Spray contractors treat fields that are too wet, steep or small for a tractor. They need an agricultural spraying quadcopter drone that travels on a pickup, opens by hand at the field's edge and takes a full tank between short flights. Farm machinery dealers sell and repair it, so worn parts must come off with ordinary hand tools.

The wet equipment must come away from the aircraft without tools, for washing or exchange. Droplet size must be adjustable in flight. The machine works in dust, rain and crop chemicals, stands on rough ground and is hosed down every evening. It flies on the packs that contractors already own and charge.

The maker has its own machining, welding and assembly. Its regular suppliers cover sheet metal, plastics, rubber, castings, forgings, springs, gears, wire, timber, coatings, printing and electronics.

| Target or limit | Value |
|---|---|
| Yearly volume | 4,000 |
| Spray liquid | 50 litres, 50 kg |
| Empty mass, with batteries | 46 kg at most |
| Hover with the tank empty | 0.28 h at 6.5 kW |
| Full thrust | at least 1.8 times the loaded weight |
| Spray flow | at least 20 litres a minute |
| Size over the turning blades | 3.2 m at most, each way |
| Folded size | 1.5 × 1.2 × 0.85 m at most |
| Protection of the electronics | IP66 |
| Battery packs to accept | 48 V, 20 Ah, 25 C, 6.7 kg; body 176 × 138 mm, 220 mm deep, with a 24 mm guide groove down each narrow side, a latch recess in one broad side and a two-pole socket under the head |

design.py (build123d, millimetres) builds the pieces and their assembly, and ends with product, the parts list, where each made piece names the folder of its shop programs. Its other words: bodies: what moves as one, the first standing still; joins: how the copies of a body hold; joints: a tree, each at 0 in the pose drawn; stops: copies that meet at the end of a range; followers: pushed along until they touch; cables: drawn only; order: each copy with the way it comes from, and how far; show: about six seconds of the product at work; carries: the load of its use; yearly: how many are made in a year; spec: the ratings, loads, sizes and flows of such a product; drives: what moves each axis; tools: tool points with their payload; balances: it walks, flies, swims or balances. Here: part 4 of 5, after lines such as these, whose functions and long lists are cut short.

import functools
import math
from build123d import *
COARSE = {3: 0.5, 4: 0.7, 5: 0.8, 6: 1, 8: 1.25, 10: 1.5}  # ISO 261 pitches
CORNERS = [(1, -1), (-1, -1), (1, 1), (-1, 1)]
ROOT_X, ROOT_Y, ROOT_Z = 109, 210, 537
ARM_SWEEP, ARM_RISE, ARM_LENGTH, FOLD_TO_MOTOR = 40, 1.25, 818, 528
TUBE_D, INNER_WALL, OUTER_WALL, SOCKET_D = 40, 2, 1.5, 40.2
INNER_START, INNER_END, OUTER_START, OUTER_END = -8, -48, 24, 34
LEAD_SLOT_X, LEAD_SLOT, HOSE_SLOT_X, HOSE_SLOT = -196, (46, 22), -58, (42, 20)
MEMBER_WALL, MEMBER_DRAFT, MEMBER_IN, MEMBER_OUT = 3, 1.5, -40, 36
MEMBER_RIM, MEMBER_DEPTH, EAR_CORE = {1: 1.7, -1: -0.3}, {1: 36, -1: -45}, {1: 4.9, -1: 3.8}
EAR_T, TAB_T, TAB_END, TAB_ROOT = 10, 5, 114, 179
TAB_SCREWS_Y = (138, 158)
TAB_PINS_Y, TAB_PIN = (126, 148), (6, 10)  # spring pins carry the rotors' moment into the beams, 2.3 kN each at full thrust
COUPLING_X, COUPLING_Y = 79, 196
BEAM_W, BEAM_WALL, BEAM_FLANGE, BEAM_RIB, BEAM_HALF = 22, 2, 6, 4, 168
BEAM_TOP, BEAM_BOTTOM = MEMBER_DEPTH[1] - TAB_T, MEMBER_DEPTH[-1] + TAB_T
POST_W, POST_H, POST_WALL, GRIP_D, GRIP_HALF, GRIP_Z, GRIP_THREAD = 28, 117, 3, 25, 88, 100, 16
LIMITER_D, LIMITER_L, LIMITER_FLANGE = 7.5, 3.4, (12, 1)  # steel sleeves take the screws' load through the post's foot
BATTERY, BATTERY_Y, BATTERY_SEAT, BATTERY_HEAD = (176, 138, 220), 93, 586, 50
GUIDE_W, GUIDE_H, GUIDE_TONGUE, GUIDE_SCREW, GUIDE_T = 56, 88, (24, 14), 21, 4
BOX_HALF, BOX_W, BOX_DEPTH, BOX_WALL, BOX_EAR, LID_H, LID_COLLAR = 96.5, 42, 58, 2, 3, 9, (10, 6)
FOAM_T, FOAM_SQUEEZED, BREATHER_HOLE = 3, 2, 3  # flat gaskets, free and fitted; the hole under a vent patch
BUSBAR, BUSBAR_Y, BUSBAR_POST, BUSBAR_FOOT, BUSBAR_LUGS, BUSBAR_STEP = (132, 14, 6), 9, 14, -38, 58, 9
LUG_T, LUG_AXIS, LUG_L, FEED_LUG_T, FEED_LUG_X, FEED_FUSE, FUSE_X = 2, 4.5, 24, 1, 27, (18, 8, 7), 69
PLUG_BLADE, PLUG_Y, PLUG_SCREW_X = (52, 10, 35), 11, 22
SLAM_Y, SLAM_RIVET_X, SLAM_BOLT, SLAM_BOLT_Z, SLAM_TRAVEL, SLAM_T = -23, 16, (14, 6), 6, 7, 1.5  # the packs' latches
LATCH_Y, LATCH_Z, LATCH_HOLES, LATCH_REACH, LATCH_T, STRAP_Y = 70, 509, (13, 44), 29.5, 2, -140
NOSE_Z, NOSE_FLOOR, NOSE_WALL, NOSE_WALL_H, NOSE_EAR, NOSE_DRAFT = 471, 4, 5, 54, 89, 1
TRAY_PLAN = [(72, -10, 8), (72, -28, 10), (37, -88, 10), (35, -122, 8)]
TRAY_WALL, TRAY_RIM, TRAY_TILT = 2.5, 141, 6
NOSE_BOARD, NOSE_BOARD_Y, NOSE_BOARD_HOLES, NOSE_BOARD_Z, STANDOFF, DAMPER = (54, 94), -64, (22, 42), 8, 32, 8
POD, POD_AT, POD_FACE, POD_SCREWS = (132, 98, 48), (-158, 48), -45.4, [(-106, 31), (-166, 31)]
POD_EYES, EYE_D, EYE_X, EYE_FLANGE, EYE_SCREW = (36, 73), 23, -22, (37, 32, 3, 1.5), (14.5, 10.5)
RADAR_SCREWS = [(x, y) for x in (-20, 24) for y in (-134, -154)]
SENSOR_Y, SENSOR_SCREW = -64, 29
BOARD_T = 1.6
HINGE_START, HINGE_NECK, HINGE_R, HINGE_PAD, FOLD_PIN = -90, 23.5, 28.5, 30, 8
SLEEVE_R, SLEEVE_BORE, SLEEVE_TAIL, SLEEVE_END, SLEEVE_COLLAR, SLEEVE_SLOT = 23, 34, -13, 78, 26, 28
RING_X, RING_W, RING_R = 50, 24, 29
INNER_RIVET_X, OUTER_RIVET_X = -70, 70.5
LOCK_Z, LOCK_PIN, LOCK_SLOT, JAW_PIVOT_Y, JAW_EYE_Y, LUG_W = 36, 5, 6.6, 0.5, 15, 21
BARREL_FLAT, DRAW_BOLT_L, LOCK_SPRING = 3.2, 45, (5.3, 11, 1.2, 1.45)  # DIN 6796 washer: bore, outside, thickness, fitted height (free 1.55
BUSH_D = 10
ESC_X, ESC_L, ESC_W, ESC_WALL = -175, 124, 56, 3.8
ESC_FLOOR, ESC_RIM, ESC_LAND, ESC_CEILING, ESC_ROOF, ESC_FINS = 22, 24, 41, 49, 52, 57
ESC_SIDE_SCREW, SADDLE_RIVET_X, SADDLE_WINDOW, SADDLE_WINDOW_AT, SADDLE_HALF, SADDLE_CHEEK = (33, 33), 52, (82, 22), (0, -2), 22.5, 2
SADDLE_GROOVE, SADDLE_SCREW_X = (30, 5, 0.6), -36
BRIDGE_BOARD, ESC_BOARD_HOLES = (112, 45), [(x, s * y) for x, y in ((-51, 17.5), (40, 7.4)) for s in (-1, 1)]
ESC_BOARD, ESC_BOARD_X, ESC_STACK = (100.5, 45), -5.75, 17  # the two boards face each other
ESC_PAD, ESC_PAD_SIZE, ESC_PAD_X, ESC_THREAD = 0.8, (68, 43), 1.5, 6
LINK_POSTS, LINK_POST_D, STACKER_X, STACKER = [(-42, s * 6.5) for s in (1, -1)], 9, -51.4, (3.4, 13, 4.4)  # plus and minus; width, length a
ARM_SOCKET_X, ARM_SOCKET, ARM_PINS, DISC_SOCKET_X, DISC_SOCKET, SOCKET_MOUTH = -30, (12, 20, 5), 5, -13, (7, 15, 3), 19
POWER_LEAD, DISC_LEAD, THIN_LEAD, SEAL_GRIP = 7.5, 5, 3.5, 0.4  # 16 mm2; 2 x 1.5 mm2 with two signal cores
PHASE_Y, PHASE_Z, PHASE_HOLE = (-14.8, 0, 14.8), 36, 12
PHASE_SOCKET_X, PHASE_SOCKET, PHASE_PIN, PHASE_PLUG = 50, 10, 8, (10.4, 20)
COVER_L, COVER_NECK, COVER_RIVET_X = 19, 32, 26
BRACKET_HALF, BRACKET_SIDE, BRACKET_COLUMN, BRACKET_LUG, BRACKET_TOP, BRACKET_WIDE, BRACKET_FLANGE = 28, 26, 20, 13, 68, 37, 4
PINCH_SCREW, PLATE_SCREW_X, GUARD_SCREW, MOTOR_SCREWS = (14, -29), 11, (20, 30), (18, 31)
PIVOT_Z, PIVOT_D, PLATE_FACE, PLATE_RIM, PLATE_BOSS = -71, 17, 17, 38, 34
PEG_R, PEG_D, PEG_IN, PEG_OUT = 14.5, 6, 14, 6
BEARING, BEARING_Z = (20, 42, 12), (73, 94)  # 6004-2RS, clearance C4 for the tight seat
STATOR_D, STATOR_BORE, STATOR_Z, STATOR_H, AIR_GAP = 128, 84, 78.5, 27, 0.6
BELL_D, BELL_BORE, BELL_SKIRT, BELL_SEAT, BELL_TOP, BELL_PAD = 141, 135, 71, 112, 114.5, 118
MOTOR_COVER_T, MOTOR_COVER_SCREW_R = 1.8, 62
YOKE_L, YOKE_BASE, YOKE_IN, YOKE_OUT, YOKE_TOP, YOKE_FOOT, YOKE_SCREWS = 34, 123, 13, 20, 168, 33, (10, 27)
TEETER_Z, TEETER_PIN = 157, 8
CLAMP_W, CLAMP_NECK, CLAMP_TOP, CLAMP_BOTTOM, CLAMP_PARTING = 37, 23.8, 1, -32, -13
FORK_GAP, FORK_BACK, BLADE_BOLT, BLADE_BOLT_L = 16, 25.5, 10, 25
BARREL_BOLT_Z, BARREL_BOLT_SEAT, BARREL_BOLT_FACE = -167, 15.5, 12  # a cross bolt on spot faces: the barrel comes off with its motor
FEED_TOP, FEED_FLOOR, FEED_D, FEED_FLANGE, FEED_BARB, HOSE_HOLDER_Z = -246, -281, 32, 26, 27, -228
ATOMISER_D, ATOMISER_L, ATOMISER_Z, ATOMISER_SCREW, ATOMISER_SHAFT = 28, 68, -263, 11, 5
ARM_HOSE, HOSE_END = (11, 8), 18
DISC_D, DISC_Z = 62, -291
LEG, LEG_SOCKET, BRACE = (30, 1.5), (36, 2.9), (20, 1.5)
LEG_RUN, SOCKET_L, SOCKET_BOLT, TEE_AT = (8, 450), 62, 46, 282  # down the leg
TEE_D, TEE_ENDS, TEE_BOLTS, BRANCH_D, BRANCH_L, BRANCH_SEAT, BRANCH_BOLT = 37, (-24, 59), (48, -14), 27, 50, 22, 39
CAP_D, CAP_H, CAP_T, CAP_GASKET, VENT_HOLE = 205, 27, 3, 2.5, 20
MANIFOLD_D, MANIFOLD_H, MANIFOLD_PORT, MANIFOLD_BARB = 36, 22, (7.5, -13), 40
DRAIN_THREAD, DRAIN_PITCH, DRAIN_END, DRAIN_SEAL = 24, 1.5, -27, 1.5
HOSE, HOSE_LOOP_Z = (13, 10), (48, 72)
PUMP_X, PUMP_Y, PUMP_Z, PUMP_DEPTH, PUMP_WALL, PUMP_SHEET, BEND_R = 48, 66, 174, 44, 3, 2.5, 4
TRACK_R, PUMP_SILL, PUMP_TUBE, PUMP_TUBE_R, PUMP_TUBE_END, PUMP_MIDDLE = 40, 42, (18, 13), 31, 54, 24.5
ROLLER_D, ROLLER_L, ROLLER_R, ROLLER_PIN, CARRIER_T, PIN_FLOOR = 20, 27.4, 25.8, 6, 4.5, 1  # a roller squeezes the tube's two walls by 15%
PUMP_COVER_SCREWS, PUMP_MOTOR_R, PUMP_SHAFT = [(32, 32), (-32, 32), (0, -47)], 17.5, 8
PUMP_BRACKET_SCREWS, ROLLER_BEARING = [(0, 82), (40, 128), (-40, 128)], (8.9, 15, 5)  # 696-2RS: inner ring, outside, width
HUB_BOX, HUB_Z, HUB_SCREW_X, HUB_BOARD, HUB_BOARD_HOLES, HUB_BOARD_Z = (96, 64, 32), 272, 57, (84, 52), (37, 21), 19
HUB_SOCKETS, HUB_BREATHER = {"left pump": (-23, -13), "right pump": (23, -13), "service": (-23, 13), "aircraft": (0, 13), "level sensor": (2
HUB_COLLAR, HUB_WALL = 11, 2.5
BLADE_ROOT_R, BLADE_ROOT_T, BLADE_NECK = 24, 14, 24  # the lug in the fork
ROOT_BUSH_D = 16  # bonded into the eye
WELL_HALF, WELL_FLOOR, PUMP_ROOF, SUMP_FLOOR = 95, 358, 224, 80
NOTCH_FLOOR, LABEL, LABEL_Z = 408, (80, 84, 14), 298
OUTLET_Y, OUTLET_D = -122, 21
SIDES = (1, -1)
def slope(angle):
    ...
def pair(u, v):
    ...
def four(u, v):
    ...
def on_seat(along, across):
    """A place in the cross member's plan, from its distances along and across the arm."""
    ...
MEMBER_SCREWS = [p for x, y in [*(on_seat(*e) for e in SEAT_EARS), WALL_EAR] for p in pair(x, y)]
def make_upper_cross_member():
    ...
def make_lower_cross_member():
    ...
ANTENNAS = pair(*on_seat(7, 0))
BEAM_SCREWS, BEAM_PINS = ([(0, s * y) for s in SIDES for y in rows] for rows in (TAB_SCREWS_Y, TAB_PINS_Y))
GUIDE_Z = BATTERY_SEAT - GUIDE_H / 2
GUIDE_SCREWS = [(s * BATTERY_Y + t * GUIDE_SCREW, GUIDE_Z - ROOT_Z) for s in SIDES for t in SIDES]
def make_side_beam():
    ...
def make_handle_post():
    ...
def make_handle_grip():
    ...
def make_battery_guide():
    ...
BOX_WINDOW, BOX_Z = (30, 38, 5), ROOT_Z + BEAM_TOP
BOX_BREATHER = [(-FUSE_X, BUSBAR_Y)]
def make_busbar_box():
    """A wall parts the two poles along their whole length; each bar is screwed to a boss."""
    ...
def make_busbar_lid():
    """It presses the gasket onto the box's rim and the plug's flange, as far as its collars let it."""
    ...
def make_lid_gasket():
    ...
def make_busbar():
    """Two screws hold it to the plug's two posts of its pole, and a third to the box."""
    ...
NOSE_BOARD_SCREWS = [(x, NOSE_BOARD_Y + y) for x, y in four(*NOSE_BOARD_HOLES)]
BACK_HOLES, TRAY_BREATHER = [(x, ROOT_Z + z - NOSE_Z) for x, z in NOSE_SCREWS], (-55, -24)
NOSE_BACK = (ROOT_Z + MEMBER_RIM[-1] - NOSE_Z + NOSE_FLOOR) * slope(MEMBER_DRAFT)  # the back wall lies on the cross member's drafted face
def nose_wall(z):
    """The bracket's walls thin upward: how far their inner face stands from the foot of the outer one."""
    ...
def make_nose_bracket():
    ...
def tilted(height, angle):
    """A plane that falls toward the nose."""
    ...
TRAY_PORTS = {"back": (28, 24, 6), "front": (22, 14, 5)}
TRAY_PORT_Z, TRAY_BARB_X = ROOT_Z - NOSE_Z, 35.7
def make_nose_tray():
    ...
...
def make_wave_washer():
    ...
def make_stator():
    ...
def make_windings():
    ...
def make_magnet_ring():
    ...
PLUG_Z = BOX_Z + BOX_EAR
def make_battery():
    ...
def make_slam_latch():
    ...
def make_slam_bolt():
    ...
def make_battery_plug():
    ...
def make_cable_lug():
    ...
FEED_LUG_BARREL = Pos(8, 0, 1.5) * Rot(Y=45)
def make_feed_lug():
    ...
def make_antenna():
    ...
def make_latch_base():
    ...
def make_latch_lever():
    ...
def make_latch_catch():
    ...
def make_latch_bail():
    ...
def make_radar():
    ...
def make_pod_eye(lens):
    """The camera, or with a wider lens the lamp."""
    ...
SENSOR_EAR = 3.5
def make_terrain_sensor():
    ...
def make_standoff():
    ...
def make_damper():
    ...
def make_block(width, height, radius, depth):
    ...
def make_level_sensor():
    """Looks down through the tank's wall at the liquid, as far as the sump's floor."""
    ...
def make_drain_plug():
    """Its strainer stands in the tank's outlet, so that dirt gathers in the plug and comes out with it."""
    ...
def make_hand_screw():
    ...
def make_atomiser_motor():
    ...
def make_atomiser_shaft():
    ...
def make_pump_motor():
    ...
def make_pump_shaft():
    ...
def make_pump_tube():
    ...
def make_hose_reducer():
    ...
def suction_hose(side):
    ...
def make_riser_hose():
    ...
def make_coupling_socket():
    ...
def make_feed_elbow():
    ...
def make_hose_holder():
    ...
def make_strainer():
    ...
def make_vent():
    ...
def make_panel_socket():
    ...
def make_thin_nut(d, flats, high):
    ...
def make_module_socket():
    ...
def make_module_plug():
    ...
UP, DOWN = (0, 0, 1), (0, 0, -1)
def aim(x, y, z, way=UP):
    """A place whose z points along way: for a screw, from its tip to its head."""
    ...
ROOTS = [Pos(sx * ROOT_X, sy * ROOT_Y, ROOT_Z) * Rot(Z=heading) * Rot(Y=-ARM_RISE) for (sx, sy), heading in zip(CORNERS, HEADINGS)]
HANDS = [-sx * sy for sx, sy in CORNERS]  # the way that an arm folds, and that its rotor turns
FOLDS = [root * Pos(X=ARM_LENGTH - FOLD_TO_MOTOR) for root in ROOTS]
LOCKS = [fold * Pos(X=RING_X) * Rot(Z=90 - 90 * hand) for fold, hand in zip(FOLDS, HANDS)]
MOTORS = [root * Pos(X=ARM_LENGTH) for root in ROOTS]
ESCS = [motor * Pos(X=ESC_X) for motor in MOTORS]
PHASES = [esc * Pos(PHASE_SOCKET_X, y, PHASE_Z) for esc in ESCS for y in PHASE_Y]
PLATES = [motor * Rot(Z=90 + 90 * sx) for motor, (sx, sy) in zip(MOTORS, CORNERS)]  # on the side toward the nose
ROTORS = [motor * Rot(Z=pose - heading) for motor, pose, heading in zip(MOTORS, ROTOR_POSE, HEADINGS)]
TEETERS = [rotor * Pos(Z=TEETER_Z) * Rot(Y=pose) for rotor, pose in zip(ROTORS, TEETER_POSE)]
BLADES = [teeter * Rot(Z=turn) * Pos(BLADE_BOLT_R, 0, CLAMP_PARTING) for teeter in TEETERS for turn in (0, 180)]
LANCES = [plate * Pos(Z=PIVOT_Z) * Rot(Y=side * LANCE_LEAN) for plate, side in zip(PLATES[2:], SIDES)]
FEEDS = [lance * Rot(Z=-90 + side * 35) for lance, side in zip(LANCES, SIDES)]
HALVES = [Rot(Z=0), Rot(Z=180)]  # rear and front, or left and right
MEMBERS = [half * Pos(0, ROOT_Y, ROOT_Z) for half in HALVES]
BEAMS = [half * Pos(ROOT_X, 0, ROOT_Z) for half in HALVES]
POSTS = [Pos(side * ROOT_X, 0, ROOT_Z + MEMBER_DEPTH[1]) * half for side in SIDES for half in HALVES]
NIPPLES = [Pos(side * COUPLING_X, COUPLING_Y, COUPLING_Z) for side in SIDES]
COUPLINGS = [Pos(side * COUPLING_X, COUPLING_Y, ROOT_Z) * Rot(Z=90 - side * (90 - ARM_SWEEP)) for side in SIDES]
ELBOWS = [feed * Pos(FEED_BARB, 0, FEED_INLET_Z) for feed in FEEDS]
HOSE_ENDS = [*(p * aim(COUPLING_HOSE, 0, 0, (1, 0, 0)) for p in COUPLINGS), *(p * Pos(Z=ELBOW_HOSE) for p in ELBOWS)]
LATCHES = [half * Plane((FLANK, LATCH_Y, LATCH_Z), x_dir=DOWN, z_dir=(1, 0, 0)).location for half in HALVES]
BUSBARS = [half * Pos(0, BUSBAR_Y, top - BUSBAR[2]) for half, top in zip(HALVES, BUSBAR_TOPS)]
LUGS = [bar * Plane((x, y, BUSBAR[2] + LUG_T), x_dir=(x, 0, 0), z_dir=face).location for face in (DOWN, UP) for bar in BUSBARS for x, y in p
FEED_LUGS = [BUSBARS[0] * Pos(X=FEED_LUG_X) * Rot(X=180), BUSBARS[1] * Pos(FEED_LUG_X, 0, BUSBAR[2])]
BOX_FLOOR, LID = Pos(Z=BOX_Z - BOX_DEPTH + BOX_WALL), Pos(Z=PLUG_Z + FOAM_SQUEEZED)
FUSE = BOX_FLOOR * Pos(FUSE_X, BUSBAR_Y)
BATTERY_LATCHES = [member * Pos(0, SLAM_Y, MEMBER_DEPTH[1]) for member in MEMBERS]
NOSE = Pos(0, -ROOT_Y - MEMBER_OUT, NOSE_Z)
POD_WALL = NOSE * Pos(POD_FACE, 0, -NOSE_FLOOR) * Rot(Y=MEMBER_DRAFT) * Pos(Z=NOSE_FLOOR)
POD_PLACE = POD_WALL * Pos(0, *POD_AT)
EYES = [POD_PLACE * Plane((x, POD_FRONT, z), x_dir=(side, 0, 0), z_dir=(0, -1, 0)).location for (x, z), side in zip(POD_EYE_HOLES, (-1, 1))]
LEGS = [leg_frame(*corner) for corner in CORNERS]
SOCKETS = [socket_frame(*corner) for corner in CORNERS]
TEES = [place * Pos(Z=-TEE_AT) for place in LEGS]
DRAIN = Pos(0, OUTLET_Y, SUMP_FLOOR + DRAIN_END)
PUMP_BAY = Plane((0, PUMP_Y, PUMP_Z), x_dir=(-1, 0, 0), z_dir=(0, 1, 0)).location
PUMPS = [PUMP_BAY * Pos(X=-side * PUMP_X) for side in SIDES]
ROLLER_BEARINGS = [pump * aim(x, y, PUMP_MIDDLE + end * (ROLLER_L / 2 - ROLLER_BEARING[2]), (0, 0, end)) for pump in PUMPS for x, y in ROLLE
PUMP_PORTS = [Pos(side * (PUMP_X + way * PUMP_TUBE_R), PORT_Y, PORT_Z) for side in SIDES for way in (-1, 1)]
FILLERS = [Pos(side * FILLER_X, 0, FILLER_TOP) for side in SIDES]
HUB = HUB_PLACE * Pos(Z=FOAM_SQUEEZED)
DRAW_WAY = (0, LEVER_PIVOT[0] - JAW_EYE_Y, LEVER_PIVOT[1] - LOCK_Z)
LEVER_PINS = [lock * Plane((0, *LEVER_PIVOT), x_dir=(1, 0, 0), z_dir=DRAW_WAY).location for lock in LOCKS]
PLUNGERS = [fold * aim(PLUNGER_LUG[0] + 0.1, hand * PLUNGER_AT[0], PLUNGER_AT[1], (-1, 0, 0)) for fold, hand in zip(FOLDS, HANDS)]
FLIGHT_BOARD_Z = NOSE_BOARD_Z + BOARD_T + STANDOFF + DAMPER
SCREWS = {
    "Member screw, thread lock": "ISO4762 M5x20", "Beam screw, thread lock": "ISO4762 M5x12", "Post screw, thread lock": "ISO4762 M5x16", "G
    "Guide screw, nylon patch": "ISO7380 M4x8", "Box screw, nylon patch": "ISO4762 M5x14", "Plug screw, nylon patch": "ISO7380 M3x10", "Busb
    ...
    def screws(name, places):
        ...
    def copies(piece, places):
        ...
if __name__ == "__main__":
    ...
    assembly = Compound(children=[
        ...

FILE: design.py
        *screws("Socket bolt", [p * aim(0, -h * LEG_SOCKET[0] / 2, -SOCKET_BOLT, (0, -h, 0)) for p, h in zip(SOCKETS, HANDS)]),  # Socket bolt
        *copies(make_lock_nut(5), [p * aim(0, h * LEG_SOCKET[0] / 2, -SOCKET_BOLT, (0, h, 0)) for p, h in zip(SOCKETS, HANDS)]),  # Socket nut
        *screws("Leg bolt", [p * aim(h * BOLT_SEAT, 0, -b, (h, 0, 0)) for p, h in zip(LEGS, HANDS) for b in LEG_BOLTS[1:]]),  # Leg bolt
        *copies(make_lock_nut(5), [p * aim(-h * BOLT_SEAT, 0, -b, (-h, 0, 0)) for p, h in zip(LEGS, HANDS) for b in LEG_BOLTS[1:]]),  # Leg nut
        *screws("Brace bolt", [p * Rot(X=LEG_RAKE) * aim(h * BRANCH_BOLT_SEAT, BRANCH_BOLT, 0, (h, 0, 0)) for p, h in zip(TEES, HANDS)]),  # Brace bolt
        *copies(make_lock_nut(5), [p * Rot(X=LEG_RAKE) * aim(-h * BRANCH_BOLT_SEAT, BRANCH_BOLT, 0, (-h, 0, 0)) for p, h in zip(TEES, HANDS)]),  # Brace nut
        Pos(0, OUTLET_Y, SUMP_FLOOR) * make_sump_manifold(),  # Sump manifold-1
        DRAIN * make_ring(DRAIN_THREAD, DRAIN_THREAD + 6, -DRAIN_SEAL - 0.15, 0.15),  # Drain seal-1
        DRAIN * make_drain_plug(),  # Drain plug-1
        *copies(make_filler_neck(), FILLERS),  # Filler neck
        *copies(make_strainer(), [p * Pos(Z=3) for p in FILLERS]),  # Strainer
        *copies(make_cap_gasket(), [p * Pos(Z=CAP_RISE - 3) for p in FILLERS]),  # Cap gasket
        *copies(make_tank_cap(), [p * Pos(Z=CAP_RISE) for p in FILLERS]),  # Tank cap
        *copies(make_vent(), [p * Pos(Z=CAP_RISE + CAP_T) for p in FILLERS]),  # Cap vent
        LEVEL_SENSOR * make_level_sensor(),  # Level sensor-1
        PUMP_BAY * make_pump_bracket(),  # Pump bracket-1
        *copies(make_pump_motor(), [p * Pos(Z=-PUMP_SHEET) for p in PUMPS]),  # Pump motor
        *copies(make_pump_shaft(), PUMPS),  # Pump shaft
        *copies(make_pump_housing(), PUMPS),  # Pump housing
        *screws("Pump motor screw", [p * Pos(x, y, PUMP_WALL) for p in PUMPS for x, y in PUMP_MOTOR_SCREWS]),  # Pump motor screw, nylon patch
        *copies(make_roller_carrier(), [p * Pos(Z=PUMP_MIDDLE) * Rot(Y=turn) * Pos(Z=-CARRIER_HALF) for p in PUMPS for turn in (0, 180)]),  # Roller carrier
        *copies(make_dowel(ROLLER_PIN, 2 * (CARRIER_HALF - PIN_FLOOR)), [p * Pos(x, y, PUMP_MIDDLE - CARRIER_HALF + PIN_FLOOR) for p in PUMPS for x, y in ROLLERS]),  # Roller pin
        *copies(make_pump_roller(), [p * Pos(x, y, PUMP_MIDDLE) for p in PUMPS for x, y in ROLLERS]),  # Pump roller
        *copies(make_ring(ROLLER_BEARING[0] + 0.2, ROLLER_BEARING[1], 0, ROLLER_BEARING[2]), ROLLER_BEARINGS),  # Roller bearing outer ring
        *copies(make_ring(ROLLER_PIN, ROLLER_BEARING[0], 0, ROLLER_BEARING[2]), ROLLER_BEARINGS),  # Roller bearing inner ring
        *copies(make_pump_tube(), [p * Plane((0, 0, PUMP_MIDDLE), x_dir=UP, z_dir=(0, 1, 0)).location for p in PUMPS]),  # Pump tube
        *copies(make_pump_cover(), [p * Pos(Z=PUMP_DEPTH) for p in PUMPS]),  # Pump cover
        *screws("Pump cover screw", [p * Pos(x, y, PUMP_DEPTH + 2.5) for p in PUMPS for x, y in PUMP_COVER_SCREWS]),  # Pump cover screw
        *copies(make_hose_reducer(), PUMP_PORTS),  # Hose reducer
        *copies(make_ring(PUMP_TUBE[0], PUMP_TUBE[0] + 1.4, 1.5, 7.5), PUMP_PORTS),  # Pump tube clip
        Location() * suction_hose(1),  # Left suction hose-1
        Location() * suction_hose(-1),  # Right suction hose-1
        *copies(make_riser_hose(), [Pos(X=s * COUPLING_X) for s in SIDES]),  # Riser hose
        *copies(make_ring(HOSE[0], HOSE[0] + 1.4, -3, 3), [*(p * Pos(Z=-10) for p in PUMP_PORTS), *(aim(s * MANIFOLD_PORT[0], OUTLET_Y + 28, SUMP_FLOOR + MANIFOLD_PORT[1], (0, 1, 0)) for s in SIDES),
                                                         *(p * Pos(Z=-14) for p in NIPPLES)]),  # Hose clip
        HUB * Pos(Z=-FOAM_T) * make_box_gasket(),  # Box gasket-1
        HUB * make_pump_board_box(),  # Pump board box-1
        HUB * Pos(Z=HUB_BOARD_Z) * Rot(X=180) * make_pump_board(),  # Pump board-1
        *screws("Pump board screw", [HUB * aim(x, y, HUB_BOARD_Z - BOARD_T, DOWN) for x, y in four(*HUB_BOARD_HOLES)]),  # Pump board screw
        *copies(make_panel_socket(), [HUB * Pos(x, y, HUB_BOX[2]) for x, y in HUB_SOCKETS.values()]),  # Box connector
        *copies(make_thin_nut(12, 14, 2), [HUB * aim(x, y, HUB_BOX[2] - HUB_WALL, DOWN) for x, y in HUB_SOCKETS.values()]),  # Connector nut
        *copies(make_lower_cross_member(), MEMBERS),  # Lower cross member
        *copies(make_upper_cross_member(), MEMBERS),  # Upper cross member
        *screws("Member screw", [p * Pos(x, y, MEMBER_RIM[1] + EAR_T) for p in MEMBERS for x, y in MEMBER_SCREWS]),  # Member screw, thread lock
        *copies(make_side_beam(), BEAMS),  # Side beam
        *screws("Beam screw", [p * aim(x, y, MEMBER_DEPTH[-1], DOWN) for p in BEAMS for x, y in BEAM_SCREWS]),  # Beam screw, thread lock
        *copies(make_spring_pin(*TAB_PIN), [p * Pos(x, y, z - TAB_PIN[1] / 2) for z in (BEAM_BOTTOM, BEAM_TOP) for p in BEAMS for x, y in BEAM_PINS]),  # Beam pin
        *copies(make_handle_post(), POSTS),  # Handle post
        *copies(make_limiter(), [p * Pos(Y=y) for p in POSTS for y in TAB_SCREWS_Y]),  # Post sleeve
        *screws("Post screw", [p * Pos(0, y, LIMITER_L + LIMITER_FLANGE[1]) for p in POSTS for y in TAB_SCREWS_Y]),  # Post screw, thread lock
        *copies(make_handle_grip(), [p * aim(0, 0, GRIP_Z, (0, 1, 0)) for p in POSTS[::2]]),  # Handle grip
        *screws("Grip screw", [p * aim(0, GRIP_HALF + POST_WALL, GRIP_Z, (0, 1, 0)) for p in POSTS]),  # Grip screw, nylon patch
        *copies(make_antenna(), [MEMBERS[1] * Pos(x, y, MEMBER_DEPTH[1]) for x, y in ANTENNAS]),  # Antenna
        *copies(make_antenna(), [MEMBERS[0] * Pos(x, y, MEMBER_DEPTH[1]) for x, y in ANTENNAS]),  # RTK antenna
        *copies(make_coupling_socket(), COUPLINGS),  # Coupling socket
        MEMBERS[0] * Plane((0, MEMBER_OUT, 0), x_dir=(-1, 0, 0), z_dir=(0, 1, 0)).location * make_module_socket(),  # Module socket-1
        MEMBERS[0] * aim(0, MEMBER_OUT, 0, (0, 1, 0)) * make_module_plug(),  # Module plug-1
        *copies(make_latch_base(), LATCHES),  # Latch base
        *copies(make_latch_lever(), LATCHES),  # Latch lever
        *copies(make_latch_bail(), LATCHES),  # Latch bail
        *copies(make_latch_catch(), LATCHES),  # Latch catch
        *copies(make_rivet(LATCH_T + BEAM_WALL), [p * Pos(-x, 0, LATCH_T) for p in LATCHES for x in LATCH_HOLES]),  # Latch rivet
        *copies(make_battery_guide(), [p * Plane((-BEAM_W / 2, s * BATTERY_Y, GUIDE_Z - ROOT_Z), x_dir=(0, 1, 0), z_dir=(-1, 0, 0)).location for p in BEAMS for s in SIDES]),  # Battery guide
        *screws("Guide screw", [p * aim(-BEAM_W / 2 - GUIDE_T, y, z, (-1, 0, 0)) for p in BEAMS for y, z in GUIDE_SCREWS]),  # Guide screw, nylon patch
        Pos(Z=BOX_Z) * make_busbar_box(),  # Busbar box-1
        *copies(make_port_grommet(*BOX_WINDOW, BOX_WALL), [h * Pos(BOX_HALF - BOX_WALL / 2, 0, BOX_Z) * Rot(Y=1) * Pos(Z=-BEAM_TOP) * Rot(Z=90) for h in HALVES]),  # Box grommet
        *copies(make_vent_patch(), [BOX_FLOOR * Pos(*BOX_BREATHER[0]), NOSE * Pos(*TRAY_BREATHER, TRAY_WALL), HUB * aim(*HUB_BREATHER, HUB_BOX[2] - HUB_WALL, DOWN)]),  # Vent patch
        LID * Pos(Z=-(FOAM_SQUEEZED + FOAM_T) / 2) * make_lid_gasket(),  # Lid gasket-1
        LID * make_busbar_lid(),  # Busbar lid-1
        *screws("Box screw", [LID * Pos(s * ROOT_X, 0, BOX_EAR) for s in SIDES]),  # Box screw, nylon patch
        Pos(Z=PLUG_Z) * make_battery_plug(),  # Battery plug-1
        *screws("Plug screw", [LID * Pos(s * PLUG_SCREW_X, 0, BOX_EAR) for s in SIDES]),  # Plug screw, nylon patch
        *copies(make_busbar(), BUSBARS),  # Busbar
        *screws("Busbar screw", [p * aim(s * BUSBAR_POST, 0, 0, DOWN) for p in BUSBARS for s in SIDES]),  # Busbar screw, nylon patch
        *screws("Busbar foot screw", [p * Pos(BUSBAR_FOOT, 0, BUSBAR[2]) for p in BUSBARS]),  # Busbar foot screw
        *copies(make_cable_lug(), LUGS),  # Cable lug
        *screws("Lug screw", [p * Pos(Z=LUG_T) for p in LUGS[4:]]),  # Lug screw, nylon patch
        *copies(make_feed_lug(), FEED_LUGS),  # Feed lug
        *screws("Feed screw", [p * Pos(Z=FEED_LUG_T) for p in FEED_LUGS]),  # Feed screw, nylon patch
        FUSE * make_block(*FEED_FUSE[:2], 2, FEED_FUSE[2]),  # Feed fuse-1
        *copies(make_slam_latch(), BATTERY_LATCHES),  # Battery latch
        *copies(make_slam_bolt(), BATTERY_LATCHES),  # Battery latch bolt
        *copies(make_rivet(SLAM_T + MEMBER_WALL), [p * Pos(s * SLAM_RIVET_X, 0, SLAM_T) for p in BATTERY_LATCHES for s in SIDES]),  # Battery latch rivet
        *copies(make_battery(), [h * Pos(0, BATTERY_Y, BATTERY_SEAT) for h in HALVES]),  # Battery
        NOSE * make_nose_bracket(),  # Nose bracket-1
        *screws("Nose screw", [NOSE * aim(x, NOSE_BACK - nose_wall(z - 4), z, (0, -1, 0)) for x, z in BACK_HOLES]),  # Nose screw, thread lock
        NOSE * make_nose_tray(),  # Nose tray-1
        NOSE * Pos(0, TRAY_PLAN[0][1] - 2.55, TRAY_PORT_Z) * make_port_grommet(*TRAY_PORTS["back"]),  # Tray back grommet-1
        NOSE * Pos(0, TRAY_PLAN[-1][1] + 2.4, TRAY_PORT_Z + 8) * make_port_grommet(*TRAY_PORTS["front"]),  # Tray front grommet-1
        NOSE * tilted(TRAY_RIM, TRAY_TILT).location * Pos(Z=(FOAM_SQUEEZED - FOAM_T) / 2) * make_hood_gasket(),  # Hood gasket-1
        NOSE * make_nose_hood(),  # Nose hood-1
        *screws("Tray screw", [NOSE * aim(x, y, -NOSE_FLOOR, DOWN) for x, y in NOSE_BOARD_SCREWS]),  # Tray screw, nylon patch
        NOSE * Pos(0, NOSE_BOARD_Y, NOSE_BOARD_Z) * make_power_board(),  # Power board-1
        *copies(make_standoff(), [NOSE * Pos(x, y, NOSE_BOARD_Z + BOARD_T) for x, y in NOSE_BOARD_SCREWS]),  # Standoff
        *copies(make_damper(), [NOSE * Pos(x, y, FLIGHT_BOARD_Z - DAMPER) for x, y in NOSE_BOARD_SCREWS]),  # Board damper
        NOSE * Pos(0, NOSE_BOARD_Y, FLIGHT_BOARD_Z) * make_flight_board(),  # Flight controller board-1
        *screws("Flight board screw", [NOSE * Pos(x, y, FLIGHT_BOARD_Z + BOARD_T) for x, y in NOSE_BOARD_SCREWS]),  # Flight board screw, nylon patch
        POD_PLACE * make_camera_pod(),  # Camera pod-1
        *screws("Pod screw", [POD_WALL * aim(nose_wall(z - 2) - (z + 2) * slope(MEMBER_DRAFT), y, z, (1, 0, 0)) for y, z in POD_SCREWS]),  # Pod screw
        EYES[0] * make_pod_eye(16),  # Camera-1
        EYES[1] * make_pod_eye(20),  # Spotlight-1
        *screws("Bezel screw", [p * Pos(x, y, EYE_FLANGE[3]) for p in EYES for x, y in pair(*EYE_SCREW)]),  # Bezel screw
        NOSE * make_radar(),  # Radar-1
        *screws("Radar screw", [NOSE * aim(x, y, -NOSE_FLOOR, DOWN) for x, y in RADAR_SCREWS]),  # Radar screw, nylon patch
        NOSE * Pos(0, SENSOR_Y, -NOSE_FLOOR) * Rot(X=180) * make_terrain_sensor(),  # Terrain sensor-1
        *screws("Sensor screw", [NOSE * aim(s * SENSOR_SCREW, SENSOR_Y, -NOSE_FLOOR - SENSOR_EAR, DOWN) for s in SIDES]),  # Sensor screw, nylon patch
        *copies(make_inner_tube(), ROOTS),  # Inner arm tube
        *copies(make_hinge_body(), [p * Rot(X=90 - 90 * h) for p, h in zip(FOLDS, HANDS)]),  # Hinge body
        *copies(make_rivet(5.7), [p * aim(INNER_RIVET_X, s * HINGE_NECK, 0, (0, s, 0)) for p in FOLDS for s in SIDES]),  # Hinge rivet
        *copies(make_shoulder_screw(FOLD_PIN, 2 * HINGE_PAD), [p * Pos(Z=HINGE_PAD) for p in FOLDS]),  # Fold pin
        *copies(make_lock_nut(6), [p * aim(0, 0, -HINGE_PAD, DOWN) for p in FOLDS]),  # Fold nut
        *copies(make_hinge_sleeve(), FOLDS),  # Hinge sleeve
        *copies(make_ring(FOLD_PIN + 0.02, BUSH_D, 0, 5), [p * aim(0, 0, s * SLEEVE_BORE / 2, (0, 0, s)) for p in FOLDS for s in SIDES]),  # Fold bush
        *copies(make_rivet(7.7), [p * aim(OUTER_RIVET_X, s * SLEEVE_COLLAR, 0, (0, s, 0)) for p in FOLDS for s in SIDES]),  # Sleeve rivet
        *copies(make_lock_jaw(), LOCKS),  # Lock clasp
        *copies(make_dowel(LOCK_PIN, 20), [p * aim(-10, JAW_PIVOT_Y, -LOCK_Z, (1, 0, 0)) for p in LOCKS]),  # Clasp pin
        *copies(make_dowel(LOCK_PIN, RING_W), [p * aim(-RING_W / 2, JAW_EYE_Y, LOCK_Z, (1, 0, 0)) for p in LOCKS]),  # Draw bolt pin
        *copies(make_draw_bolt(), [p * Plane((0, JAW_EYE_Y, LOCK_Z), x_dir=(1, 0, 0), z_dir=DRAW_WAY).location for p in LOCKS]),  # Draw bolt
        *copies(make_lever_pin(), LEVER_PINS),  # Lever pin
        *copies(make_lock_nut(5), [p * Pos(Z=BARREL_FLAT + 2 * LOCK_SPRING[3]) for p in LEVER_PINS]),  # Draw bolt nut
        *copies(make_lock_spring(), [p * aim(0, 0, BARREL_FLAT + LOCK_SPRING[3], face) for p in LEVER_PINS for face in (DOWN, UP)]),  # Lock spring
        *copies(make_lock_lever(), LOCKS),  # Lock lever
        *copies(make_plunger_body(), PLUNGERS),  # Lock plunger
        *copies(make_plunger_pin(), PLUNGERS),  # Lock plunger pin
        *copies(make_outer_tube(), MOTORS),  # Outer arm tube
        *copies(make_cable_bush(), [p * Pos(X=OUTER_START) for p in FOLDS]),  # Cable bush
        *copies(make_controller_saddle(), ESCS),  # Controller saddle
        *copies(make_rivet(SADDLE_HALF - TUBE_D / 2 + OUTER_WALL + 0.2), [p * aim(x, s * SADDLE_HALF, z, (0, s, 0)) for p in ESCS for s in SIDES for x, z in pair(SADDLE_RIVET_X, 0)]),  # Saddle rivet
        *copies(make_controller_gasket(), [p * Pos(Z=ESC_FLOOR) for p in ESCS]),  # Controller gasket
        *screws("Saddle screw", [p * aim(SADDLE_SCREW_X, 0, -TUBE_D / 2 - 6, DOWN) for p in ESCS]),  # Saddle screw, thread lock
        *copies(make_angle_plug(*ARM_SOCKET, 15), [p * Pos(ARM_SOCKET_X, 0, SOCKET_MOUTH) for p in ESCS]),  # Arm plug
        *copies(make_angle_plug(*DISC_SOCKET, 11), [p * Pos(DISC_SOCKET_X, 0, SOCKET_MOUTH) for p in ESCS[2:]]),  # Atomiser plug
        *copies(make_controller_case(), ESCS),  # Controller case
        *copies(make_grommet(), [p * Pos(ESC_L / 2, y, PHASE_Z) for p in ESCS for y in PHASE_Y]),  # Grommet
        *screws("Case screw", [p * aim(x, s * (ESC_W / 2 + SADDLE_CHEEK), z, (0, s, 0)) for p in ESCS for s in SIDES for x, z in pair(*ESC_SIDE_SCREW)]),  # Case screw, thread lock
        *copies(make_block(*ESC_PAD_SIZE, 2, ESC_PAD + 0.2), [p * Pos(ESC_PAD_X, 0, BRIDGE_Z - 0.1) for p in ESCS]),  # Thermal pad
        *copies(make_bridge_board(), [p * Pos(Z=BRIDGE_Z) * Rot(X=180) for p in ESCS]),  # Bridge board
        *copies(make_phase_socket(), PHASES),  # Phase socket
        *copies(make_phase_plug(), PHASES),  # Phase plug
        *copies(make_link_post(), [p * Pos(x, y, ESC_FACE) for p in ESCS for x, y in LINK_POSTS]),  # Link post
        *copies(make_block(*STACKER[:2], 0.4, ESC_STACK - STACKER[2]), [p * Pos(STACKER_X, 0, BRIDGE_FACE) * Rot(X=180) for p in ESCS]),  # Stacking header

        *copies(make_block(*STACKER[:2], 0.4, STACKER[2]), [p * Pos(STACKER_X, 0, ESC_FACE) for p in ESCS]),  # Stacking socket
        *copies(make_board_spacer(), [p * Pos(x, y, ESC_FACE) for p in ESCS for x, y in ESC_BOARD_HOLES]),  # Board spacer
        *copies(make_board_socket(*ARM_SOCKET), [p * Pos(ARM_SOCKET_X, 0, SOCKET_MOUTH) for p in ESCS]),  # Arm socket
        *copies(make_board_socket(*DISC_SOCKET), [p * Pos(DISC_SOCKET_X, 0, SOCKET_MOUTH) for p in ESCS]),  # Atomiser socket
        *screws("Link screw", [p * aim(x, y, ESC_BOARD_Z, DOWN) for p in ESCS for x, y in LINK_POSTS]),  # Link screw, nylon patch
        *copies(make_controller_board(), [p * Pos(ESC_BOARD_X, 0, ESC_BOARD_Z) for p in ESCS]),  # Controller board
        *screws("Controller board screw", [p * aim(x, y, ESC_BOARD_Z, DOWN) for p in ESCS for x, y in ESC_BOARD_HOLES]),  # Controller board screw, nylon patch
        *copies(make_block(*LIGHT), [p * Pos(-ESC_L / 2, 0, ESC_RIM) * Rot(Y=1.5) * Pos(Z=LIGHT_Z - ESC_RIM) * Rot(Y=-90) for p in ESCS]),  # Navigation light
        *copies(make_terminal_cover(), [p * Pos(X=ESC_L / 2) for p in ESCS]),  # Terminal cover
        *copies(make_push_rivet(5.05), [p * aim(ESC_L / 2 + COVER_RIVET_X, 0, -23.42, DOWN) for p in ESCS]),  # Push rivet
        *copies(make_motor_bracket(), PLATES),  # Motor bracket
        *screws("Pinch screw", [p * aim(x, BRACKET_LUG, z, (0, 1, 0)) for p in PLATES for x, z in pair(*PINCH_SCREW)]),  # Pinch screw, thread lock
        *copies(make_pivot_plate(), PLATES),  # Pivot plate
        *screws("Plate screw", [p * aim(s * PLATE_SCREW_X, BRACKET_SIDE + 3, 0, (0, 1, 0)) for p in PLATES for s in SIDES]),  # Plate screw, nylon patch
        *copies(make_end_guard(), [p * Pos(X=BRACKET_HALF) for p in MOTORS]),  # End guard
        *screws("Guard screw", [p * aim(GUARD_SCREW[0], s * (BRACKET_COLUMN + 2.5), GUARD_SCREW[1], (0, s, 0)) for p in MOTORS for s in SIDES]),  # Guard screw, nylon patch
        *copies(make_motor_base(), MOTORS),  # Motor base
        *screws("Motor screw", [p * aim(x, y, BRACKET_TOP - BRACKET_FLANGE, DOWN) for p in MOTORS for x, y in four(*MOTOR_SCREWS)]),  # Motor screw, thread lock
        *copies(make_ring(27.2, BEARING[1], 0, BEARING[2]), [p * Pos(Z=z) for p in MOTORS for z in BEARING_Z]),  # Bearing outer ring
        *copies(make_ring(BEARING[0], 27, 0, BEARING[2]), [p * Pos(Z=z) for p in MOTORS for z in BEARING_Z]),  # Bearing inner ring
        *copies(make_ring(BEARING[0] + 0.1, 25, BEARING_Z[0] + BEARING[2], BEARING_Z[1]), MOTORS),  # Bearing spacer
        *copies(make_wave_washer(), [p * Pos(Z=HUB_TOP) for p in MOTORS]),  # Wave washer
        *copies(make_stator(), MOTORS),  # Motor stator
        *copies(make_windings(), MOTORS),  # Motor windings
        *copies(make_magnet_ring(), ROTORS),  # Motor rotor
        *copies(make_motor_bell(), ROTORS),  # Motor bell
        *copies(make_motor_shaft(), ROTORS),  # Motor shaft
        *copies(make_circlip_ring(), [p * Pos(Z=BEARING_Z[0] - CIRCLIP_T) for p in ROTORS]),  # Circlip
        *copies(make_motor_cover(), [p * Pos(Z=BELL_TOP) for p in ROTORS]),  # Motor cover
        *screws("Motor cover screw", [p * Pos(x, y, BELL_TOP + MOTOR_COVER_T) for p in ROTORS for x, y in COVER_SCREWS]),  # Motor cover screw, nylon patch
        *copies(make_propeller_yoke(), ROTORS),  # Hub yoke
        *screws("Yoke screw", [p * Pos(x, y, YOKE_BASE) for p in ROTORS for x, y in four(*YOKE_SCREWS)]),  # Yoke screw, thread lock
        *copies(make_shoulder_screw(TEETER_PIN, 2 * YOKE_OUT), [p * aim(0, YOKE_OUT, TEETER_Z, (0, 1, 0)) for p in ROTORS]),  # Teeter pin
        *copies(make_lock_nut(6), [p * aim(0, -YOKE_OUT, TEETER_Z, (0, -1, 0)) for p in ROTORS]),  # Teeter nut
        *copies(make_propeller_clamp(), TEETERS),  # Hub clamp
        *copies(make_flanged_bush(), [p * aim(0, s * CLAMP_NECK / 2, 0, (0, s, 0)) for p in TEETERS for s in SIDES]),  # Teeter bush
        *copies(make_blade_ccw(), BLADES[:2] + BLADES[6:]),  # Propeller blade CCW
        *copies(make_blade_cw(), BLADES[2:6]),  # Propeller blade CW
        *copies(make_ring(BLADE_BOLT + 0.05, ROOT_BUSH_D, 0, BLADE_ROOT_T - 0.4), [p * Pos(Z=0.2 - BLADE_ROOT_T / 2) for p in BLADES]),  # Root bush
        *copies(make_ring(BLADE_BOLT + 0.2, 32, 0, 1), [p * aim(0, 0, s * BLADE_ROOT_T / 2, (0, 0, s)) for p in BLADES for s in SIDES]),  # Root washer
        *copies(make_shoulder_screw(BLADE_BOLT, BLADE_BOLT_L), [p * Pos(Z=CLAMP_TOP - CLAMP_PARTING) for p in BLADES]),  # Root bolt, thread lock
        *copies(make_lance_head(), LANCES),  # Lance head
        *copies(make_ring(8, 9, -12, 0), [p * aim(0, PLATE_BOSS - 3, 0, (0, 1, 0)) for p in LANCES]),  # Lance insert
        *copies(make_dowel(PEG_D, PEG_IN + PEG_OUT), [p * aim(x, PLATE_FACE - PEG_IN, z, (0, 1, 0)) for p, (x, z) in zip(LANCES, PEG_HOLES)]),  # Lance peg
        *copies(make_hand_screw(), [p * Rot(Y=50) * aim(0, PLATE_BOSS, 0, (0, 1, 0)) for p in LANCES]),  # Hand screw
        *copies(make_lance_tube(), FEEDS),  # Lance tube
        *copies(make_atomiser_barrel(), FEEDS),  # Atomiser barrel
        *screws("Barrel bolt", [p * aim(0, BARREL_BOLT_SEAT, BARREL_BOLT_Z, (0, 1, 0)) for p in FEEDS]),  # Barrel bolt
        *copies(make_lock_nut(5), [p * aim(0, -BARREL_BOLT_SEAT, BARREL_BOLT_Z, (0, -1, 0)) for p in FEEDS]),  # Barrel nut
        *copies(make_feed_piece(), FEEDS),  # Feed piece
        *copies(make_feed_elbow(), ELBOWS),  # Feed elbow
        *copies(make_ring(ARM_HOSE[1], ARM_HOSE[0], 0, HOSE_END), HOSE_ENDS),  # Arm hose end
        *copies(make_ring(ARM_HOSE[0], ARM_HOSE[0] + 1.4, 3, 9), HOSE_ENDS),  # Arm hose clip
        *copies(make_hose_holder(), [p * Pos(Z=HOSE_HOLDER_Z) for p in FEEDS]),  # Hose holder
        *copies(make_atomiser_motor(), [p * Pos(Z=ATOMISER_Z) for p in FEEDS]),  # Atomiser motor
        *copies(make_atomiser_shaft(), [p * Pos(Z=ATOMISER_Z) for p in FEEDS]),  # Atomiser shaft
        *screws("Atomiser screw", [p * aim(0, s * ATOMISER_SCREW, FEED_ROOF, DOWN) for p in FEEDS for s in SIDES]),  # Atomiser screw, nylon patch
        *copies(make_atomiser_disc(), [p * Pos(Z=DISC_Z) for p in FEEDS]),  # Atomiser disc
        *screws("Disc screw", [p * aim(0, 0, DISC_Z, DOWN) for p in FEEDS]),  # Disc screw, thread lock
    ])


# ---------------------------------------------------------------- wiring
def spot(place, x=0, y=0, z=0):
    return (place * Pos(x, y, z)).position


def way(place, x=0, y=0, z=0):
    return spot(place, x, y, z) - spot(place)


def run(body, place, *points):
    return [(body, spot(place, *p)) for p in points]


def cable(d, finish, *runs):
    """A cable through the corners of its runs, each rounded to 3.3 diameters where the legs allow. Past a corner on no body it hangs free."""
    corners = [c for r in runs for c in r]
    legs = [b[1] - a[1] for a, b in zip(corners, corners[1:])]
    wanted = [0, *(max(3.3 * d * slope(a.get_angle(b) / 2), 3) for a, b in zip(legs, legs[1:])), 0]
    share = [min(1, (leg.length - 0.5) / (a + b or 1)) for leg, a, b in zip(legs, wanted, wanted[1:])]
    through = [[*corners[0], legs[0].normalized()]]
    for k, (body, corner) in enumerate(corners[1:-1], 1):
        cut, before, after = wanted[k] * min(share[k - 1], share[k]), legs[k - 1].normalized(), legs[k].normalized()
        through += [[body, corner - before * cut, before], [body, corner + after * cut, after]] if body else []
    return {"d": d, "finish": finish, "through": [*through, [*corners[-1], legs[-1].normalized()]]}


MODULE, FRAME, WORLD, BLACK, RED = "spray module", "flight platform", Location(), "black rubber", "red rubber"
ARM_NAMES = ["front left", "front right", "rear left", "rear right"]
SIDE_NAMES = ["left", "right"]
NOSE_STACK, POWER_FACE, FLIGHT_FACE = NOSE * Pos(Y=NOSE_BOARD_Y), NOSE_BOARD_Z + BOARD_T, FLIGHT_BOARD_Z + BOARD_T


def through_fold(i, across, bow, up):
    """Past the fold pin; across is toward the side that the arm folds to. A lead lies on the far wall before and after the hinge and bows round the near side
    of the pin, so that in the folded arm it lies in one bend of nearly the same length: R 22 for the hose."""
    hand, reach = HANDS[i], 60
    return run(FRAME, FOLDS[i], (-reach, hand * across, up)) + run(None, FOLDS[i], (0, hand * bow, up)) + run(f"{ARM_NAMES[i]} arm", FOLDS[i], (reach, hand * across, up))


def beam_to_root(i, across, up):
    """The corner at which a lead leaves the side beam for the arm."""
    along = -(2 + across * math.sin(math.radians(ARM_SWEEP))) / math.cos(math.radians(ARM_SWEEP))
    return run(FRAME, ROOTS[i], (along, HANDS[i] * across, up))


def arm_cables(i):
    (sx, sy), hand, arm, esc = CORNERS[i], HANDS[i], f"{ARM_NAMES[i]} arm", ESCS[i]
    leads, plug = [], ARM_SOCKET_X - ARM_SOCKET[0] / 2 + 1
    for pole, finish in zip(SIDES, (RED, BLACK)):
        z, up, pin = ROOT_Z + pole * (BUSBAR_STEP - sy * LUG_AXIS), pole * 9.5, pole * ARM_PINS
        turn = (sx * 112, pole * 3.5, z) if pole == sy else (sx * 108, pole * BUSBAR_Y, z)
        leads.append(cable(POWER_LEAD, finish, run(FRAME, WORLD, (sx * (BUSBAR_LUGS + LUG_L), pole * BUSBAR_Y, z), turn), beam_to_root(i, 7.5, up), through_fold(i, -7, 23, up),
                           run(arm, esc, (-200, pin, 8) if pole > 0 else (-220, 4 * hand, -3), (-90, pin, 9), (plug, pin, 9))))
    start = run(FRAME, NOSE_STACK, (*FLIGHT_ARMS[i], FLIGHT_FACE), (*FLIGHT_ARMS[i], TRAY_PORT_Z - 2 * sy))
    if sy < 0:
        start += run(FRAME, WORLD, (sx * 5, -200, ROOT_Z + 2)) + run(FRAME, ROOTS[i], (-26, -hand * 4, 1))
    else:
        start += run(FRAME, WORLD, (sx * 5, -186, ROOT_Z - 2), (sx * 109, -186, ROOT_Z), (sx * 116, -20, ROOT_Z), (sx * 116, 90, ROOT_Z)) + beam_to_root(i, 3, 0)
    leads.append(cable(THIN_LEAD, "grey rubber", start, run(FRAME, FOLDS[i], (-130, 2 * hand, 1)), through_fold(i, 2, 25, 6), run(arm, esc, (-262, 2 * hand, 15), (plug, 0, 15))))
    for y in PHASE_Y:
        leads.append(cable(POWER_LEAD, BLACK, run(arm, esc, (PHASE_SOCKET_X + PHASE_SOCKET / 2 + PHASE_PLUG[1], y, PHASE_Z)), run(arm, MOTORS[i], (-BASE_VENT_R, 0.8 * y, PHASE_Z), (-BASE_VENT_R, 0.55 * y, STATOR_Z - 3))))
    leads.append(cable(2, BLACK, run(arm, esc, (*ESC_LIGHT, ESC_FACE), (*ESC_LIGHT, LIGHT_HOLE[1]), (-50, *LIGHT_HOLE), (0.5 - ESC_L / 2, *LIGHT_HOLE))))
    return leads


def lance_cables(k):
    i, side = k + 2, SIDES[k]
    arm, lance = f"{ARM_NAMES[i]} arm", f"{SIDE_NAMES[k]} lance"
    hose_line = cable(ARM_HOSE[0], BLACK, run(FRAME, HOSE_ENDS[k], (0, 0, HOSE_END), (0, 0, HOSE_END + 30)), through_fold(i, -9, 28.5, 0), run(arm, ESCS[i], (-220, side * 10, 0), (-110, 0, -10)),
                      run(arm, MOTORS[i], (-130, 0, -7), (HOSE_SLOT_X - 16, 0, -2), (-44, 0, -36)), run(lance, LANCES[k], (side * 20, -26, -30)),
                      run(lance, FEEDS[k], (25, 0, -120), (FEED_BARB, 0, -190)), run(lance, HOSE_ENDS[i], (0, 0, HOSE_END)))
    lead = cable(DISC_LEAD, BLACK, run(arm, ESCS[i], (DISC_SOCKET_X + DISC_SOCKET[0] / 2, 0, 12)), run(arm, MOTORS[i], (HOSE_SLOT_X - 8, 0, 10), (-44, 0, -20), (-34, side * 24, -44)),
                 run(lance, LANCES[k], (0, -44, 2), (0, 0, 2)), run(lance, FEEDS[k], (-8, 0, ATOMISER_Z + ATOMISER_L)))  # beside the barrel's bolt
    return [hose_line, lead]


def frame_cables():
    leads = []
    for pole, finish, lug in zip(SIDES, (RED, BLACK), FEED_LUGS):  # busbars to the power board
        start, level = run(FRAME, lug * FEED_LUG_BARREL, (0, 0, 12), (0, 0, 27 if pole > 0 else 22)), ROOT_Z + (-20 if pole > 0 else 6)
        if pole > 0:  # the fuse lies in the red lead
            end, high = FEED_FUSE[0] / 2, FEED_FUSE[2] / 2
            leads.append(cable(THIN_LEAD, finish, start, run(FRAME, FUSE, (-end, 0, high))))
            start = run(FRAME, FUSE, (end, 0, high), (end + 4, 0, high)) + run(FRAME, WORLD, (92, 8, ROOT_Z - 12.5), (116, 8, ROOT_Z - 14), (114, -18, level))
        else:
            start += run(FRAME, WORLD, (-105, -BUSBAR_Y, level))
        leads.append(cable(THIN_LEAD, finish, start, run(FRAME, WORLD, (pole * 104, -181, level), (pole * 10, -181, ROOT_Z - 7)),
                           run(FRAME, NOSE, (pole * 10, -17, TRAY_PORT_Z - 7), (pole * 40, -26, 56), (pole * 40, -26, 28), (pole * 2.5, -26, 28)),
                           run(FRAME, NOSE_STACK, (pole * 2.5, POWER_INLET[1], POWER_FACE))))
    leads.append(cable(5, BLACK, run(FRAME, NOSE_STACK, (*POWER_MODULE, POWER_FACE), (*POWER_MODULE, 26)), run(FRAME, NOSE, (50, -38, 40), (36, -28, 70), (0, -18, TRAY_PORT_Z - 5)),  # power board to the module socket
                       run(FRAME, WORLD, (0, -190, ROOT_Z - 7), (106, -186, 512), (106, 179, 512), (0, 179, ROOT_Z), (0, ROOT_Y + MEMBER_OUT - 10, ROOT_Z))))
    leads.append(cable(4, BLACK, run(FRAME, NOSE_STACK, (*POWER_LINK, POWER_FACE), (*POWER_LINK, 26), (-40, 20, 46), (-36, 22, 86), (*FLIGHT_LINK, 86), (*FLIGHT_LINK, FLIGHT_FACE))))
    outside = lambda name, *reaches: run(MODULE, HUB, *((*HUB_SOCKETS[name], HUB_BOX[2] + 14 + reach) for reach in reaches))
    leads.append(cable(7, BLACK, run("module plug", MEMBERS[0], (0, MEMBER_OUT + 42, 0), (0, MEMBER_OUT + 76, 0)), outside("aircraft", 26, 0)))
    for name, pump in zip(SIDE_NAMES, PUMPS):
        leads.append(cable(5, BLACK, outside(f"{name} pump", 0, 28), run(MODULE, pump, (0, -62, 110), (0, -62, -45), (0, -20, -45))))
    floor = WELL_FLOOR + 2.5
    leads.append(cable(3, BLACK, outside("level sensor", 0, 18), run(MODULE, WORLD, (-23, 200, floor), (-23, -166, floor), (0, -169, NOTCH_FLOOR + 8)), run(MODULE, LEVEL_SENSOR, (0, 18, 8))))
    for x, y in HUB_SOCKETS.values():
        leads.append(cable(4, BLACK, run(MODULE, HUB, (x, y, HUB_BOX[2] - 7), (x, y, HUB_BOARD_Z))))
    for (sx, sy), socket in zip(CORNERS, FLIGHT_AERIALS):
        x, y = sx * ANTENNAS[0][0], sy * (ROOT_Y + ANTENNAS[0][1])
        inboard = [(x, y, ROOT_Z + 31), *((sx * u, sy * (ROOT_Y + v), ROOT_Z + 26) for u, v in (on_seat(3, 0), on_seat(-20, 0)))]
        along = [(sx * 111, 180, ROOT_Z + 20), (sx * 111, -182, ROOT_Z + 20)] if sy > 0 else []
        leads.append(cable(2, BLACK, run(FRAME, WORLD, *inboard, *along, (sx * (9.5 + sy), -190, ROOT_Z + 7)), run(FRAME, NOSE, (sx * (9.5 + sy), -22, TRAY_PORT_Z + 7)),
                           run(FRAME, NOSE_STACK, (*socket, 70), (*socket, FLIGHT_FACE))))
    port = TRAY_PORT_Z + 8
    inside = lambda name, x: run(FRAME, NOSE_STACK, (*FLIGHT_SENSORS[name], FLIGHT_FACE), (*FLIGHT_SENSORS[name], FLIGHT_FACE + 6), (x, FLIGHT_SENSORS[name][1], port))
    leads.append(cable(4, BLACK, inside("radar", 6), run(FRAME, NOSE, (6, -146, port), (6, -146, 58))))
    for name, x, eye in zip(("camera", "spotlight"), (-7, -3), EYES):
        leads.append(cable(3, BLACK, inside(name, x), run(FRAME, NOSE, (x, -142 - x, port), (POD_FACE + EYE_X, -146 - x, port - 4)), run(FRAME, eye, (0, 0, -44), (0, 0, -28))))
    leads.append(cable(3, BLACK, inside("terrain", 1), run(FRAME, NOSE, (1, -134, port), (46, -134, port), (46, -128, -9), (10, -112, -9), (10, SENSOR_Y - 30, -9))))
    return leads


# ---------------------------------------------------------------- the product
def of(name, i=0, each=1):
    """The copies of a piece that belong to group i."""
    return [f"{name}-{i * each + k + 1}" for k in range(each)]


def all_of(i, *names):
    """Names are "Piece" or ("Piece", copies in each group)."""
    return [copy for name in names for copy in (of(name, i) if isinstance(name, str) else of(name[0], i, name[1]))]


def made(folder, material, finish, **more):
    return {"folder": folder, "material": material, "finish": finish, **more}


def bought(name, material, finish, grams, *threads, **more):
    return {"bought": name, "material": material, "finish": finish, "grams": grams, **({"threads": list(threads)} if threads else {}), **more}


def thread(d, a, b, male=False, pitch=None):
    return {"male": male, "d": d, "pitch": pitch or COARSE[d], "from": a, "to": b}


def shoulder_screw(d, length, grams):
    m, tail = SHOULDER[d][3:]
    return bought(f"shoulder screw {d} x {length}, thread M{m} x {tail}, 12.9, zinc flake coated", "alloy steel 12.9", "zinc steel", grams, thread(m, (0, 0, -length), (0, 0, -length - tail), True))


def rivet(length):
    return bought(f"blind rivet 4 x {length}, dome, stainless", "stainless steel 304", "stainless steel", 1.4, set=True)


ANODISED, COATED, NYLON, NATURAL, SIGNAL_RED = "#1b1e23 anodised aluminium", "#202328 paint", "#1c1d20 plastic", "#d9d2c8 plastic", "#c8102e"
WROUGHT, TOUGH, SHEET, DIE_CAST, FILLED = "aluminium 6061-T6", "aluminium 7075-T6", "aluminium 5052-H32", "aluminium A380", "PA6-GF30"
FOAM = "foam"  # closed-cell EPDM
BLADE_RESIN = "SMC"
LIFT_MOTOR = "frameless brushless outrunner motor 128 x 27, 78 KV, 48 V, 4 kW, sensorless"
PUMP_MOTOR = "brushless planetary gear motor 42 mm, 48 V, 550 rpm, 1.3 N m, with driver and Hall encoder, IP67"
DISC_MOTOR = "brushless motor 28 x 68, 48 V, 500 W, 16000 rpm, with driver and Hall encoder, stainless bearings, IP67"
PACK = "lithium battery pack 48 V 20 Ah, 13 cells of 25 C, with protection board, thermistor, fuse and power switch"
LATCH, SLAM_LATCH = "toggle latch 90 x 32, 2 mm sheet, wire bail 4, sprung safety catch, stainless, 2500 N", "sprung slam latch 34 x 44, travel 7, stainless, 400 N"
NIPPLE = "floating blind-mate hose coupling nipple M16 x 1, float 1 mm, hose 10"
PLUNGER = "sprung index plunger M6, pin 4, travel 4.5, stainless"
PIECES = {
    "End rail": made("end_rail", WROUGHT, COATED), "Side rail": made("side_rail", WROUGHT, COATED), "Leg socket": made("leg_socket", WROUGHT, COATED),
    "Guide strap": made("guide_strap", SHEET, "aluminium"), "Pilot pin": made("pilot_pin", TOUGH, ANODISED), "Tank saddle": made("tank_saddle", WROUGHT, ANODISED), "Brace": made("brace", WROUGHT, ANODISED),
    "Landing strut A": made("leg_a", WROUGHT, ANODISED), "Landing strut B": made("leg_b", WROUGHT, ANODISED),
    "Tee half A": made("tee_half_a", FILLED, NYLON), "Tee half B": made("tee_half_b", FILLED, NYLON), "Foot half A": made("foot_half_a", FILLED, NYLON), "Foot half B": made("foot_half_b", FILLED, NYLON),
    "Tank": made("tank", "HDPE", NATURAL), "Filler neck": made("filler_neck", "HDPE", NATURAL), "Tank cap": made("tank_cap", "PP", NYLON),
    "Cap gasket": made("cap_gasket", "rubber EPDM", BLACK), "Sump manifold": made("sump_manifold", "HDPE", NATURAL),
    "Pump bracket": made("pump_bracket", SHEET, ANODISED), "Pump housing": made("pump_housing", "PBT-GF30", "#c9c4ba plastic"), "Pump cover": made("pump_cover", "PBT-GF30", "#c9c4ba plastic"),
    "Roller carrier": made("roller_carrier", "PBT-GF30", NYLON), "Pump roller": made("pump_roller", "acetal (POM)", "white plastic"),
    "Pump board box": made("pump_board_box", FILLED, NYLON), "Box gasket": made("box_gasket", FOAM, BLACK), "Pump board": made("pump_board", "FR4", "green"),
    "Lower cross member": made("lower_cross_member", DIE_CAST, COATED), "Upper cross member": made("upper_cross_member", DIE_CAST, COATED), "Side beam": made("side_beam", WROUGHT, ANODISED),
    "Handle post": made("handle_post", FILLED, "#34373c plastic"), "Handle grip": made("handle_grip", WROUGHT, "#34373c anodised aluminium"), "Battery guide": made("battery_guide", FILLED, NYLON),
    "Busbar box": made("busbar_box", FILLED + " V0", NYLON), "Busbar lid": made("busbar_lid", FILLED + " V0", NYLON), "Lid gasket": made("lid_gasket", FOAM, BLACK), "Busbar": made("busbar", "copper", "tin"),
    "Nose bracket": made("nose_bracket", DIE_CAST, COATED), "Hood gasket": made("hood_gasket", FOAM, BLACK), "Nose tray": made("nose_tray", "ASA", NYLON), "Nose hood": made("nose_hood", "ASA", SIGNAL_RED + " plastic"),
    "Camera pod": made("camera_pod", FILLED, "#2a2c30 plastic"), "Power board": made("power_board", "FR4", "green"), "Flight controller board": made("flight_board", "FR4", "green"),
    "Inner arm tube": made("inner_tube", TOUGH, ANODISED), "Outer arm tube": made("outer_tube", TOUGH, ANODISED), "Hinge body": made("hinge_body", DIE_CAST, COATED),
    "Hinge sleeve": made("hinge_sleeve", TOUGH, ANODISED), "Lock clasp": made("lock_jaw", DIE_CAST, COATED), "Lock lever": made("lock_lever", WROUGHT, SIGNAL_RED + " anodised aluminium"),
    "Lever pin": made("lever_pin", "stainless steel 420", "stainless steel"),
    "Controller saddle": made("controller_saddle", "aluminium 6063-T6", ANODISED), "Controller case": made("controller_case", DIE_CAST, COATED), "Controller gasket": made("controller_gasket", FOAM, BLACK),
    "Bridge board": made("bridge_board", "FR4", "green"), "Controller board": made("controller_board", "FR4", "green"),
    "Terminal cover": made("terminal_cover", FILLED, NYLON), "Motor bracket": made("motor_bracket", WROUGHT, ANODISED),
    "Pivot plate": made("pivot_plate", FILLED, NYLON), "End guard": made("end_guard", "ASA", SIGNAL_RED + " plastic"), "Motor base": made("motor_base", DIE_CAST, COATED),
    "Motor bell": made("motor_bell", DIE_CAST, COATED), "Motor shaft": made("motor_shaft", "stainless steel 420", "stainless steel"), "Motor cover": made("motor_cover", "ASA", NYLON),
    "Hub yoke": made("propeller_yoke", WROUGHT, ANODISED), "Hub clamp": made("propeller_clamp", TOUGH, ANODISED),
    "Propeller blade CCW": made("blade_ccw", BLADE_RESIN, "#22262c plastic"), "Propeller blade CW": made("blade_cw", BLADE_RESIN, "#22262c plastic"),
    "Lance head": made("lance_head", FILLED, NYLON), "Lance tube": made("lance_tube", WROUGHT, ANODISED), "Atomiser barrel": made("atomiser_barrel", DIE_CAST, COATED),
    "Feed piece": made("feed_piece", "PBT-GF30", NYLON), "Atomiser disc": made("atomiser_disc", "PBT-GF30", NYLON),
    **{name: {"bought": size, "finish": "stainless steel"} for name, size in SCREWS.items()},
    **{name: {"bought": "ISO7040 M5", "finish": "stainless steel"} for name in ("Socket nut", "Leg nut", "Brace nut", "Barrel nut", "Draw bolt nut")},
    **{name: {"bought": "ISO7040 M6", "finish": "stainless steel"} for name in ("Fold nut", "Teeter nut")},
    "Lock spring": bought("conical spring washer DIN 6796 5, 11 x 5.3 x 1.2, free height 1.55, stainless", "stainless spring steel", "stainless steel", 0.7),
    "Lock plunger": bought(PLUNGER, "stainless steel", "stainless steel", 4, thread(6, (0, 0, 0), (0, 0, -5.5), True)), "Lock plunger pin": bought(PLUNGER, "stainless steel", NYLON, 3),
    "Wave washer": bought("wave spring washer 20 x 27 x 0.3, for 20 mm shaft, free height 2, 40 N", "spring steel", "blackened spring steel", 0.6, flexible=True),
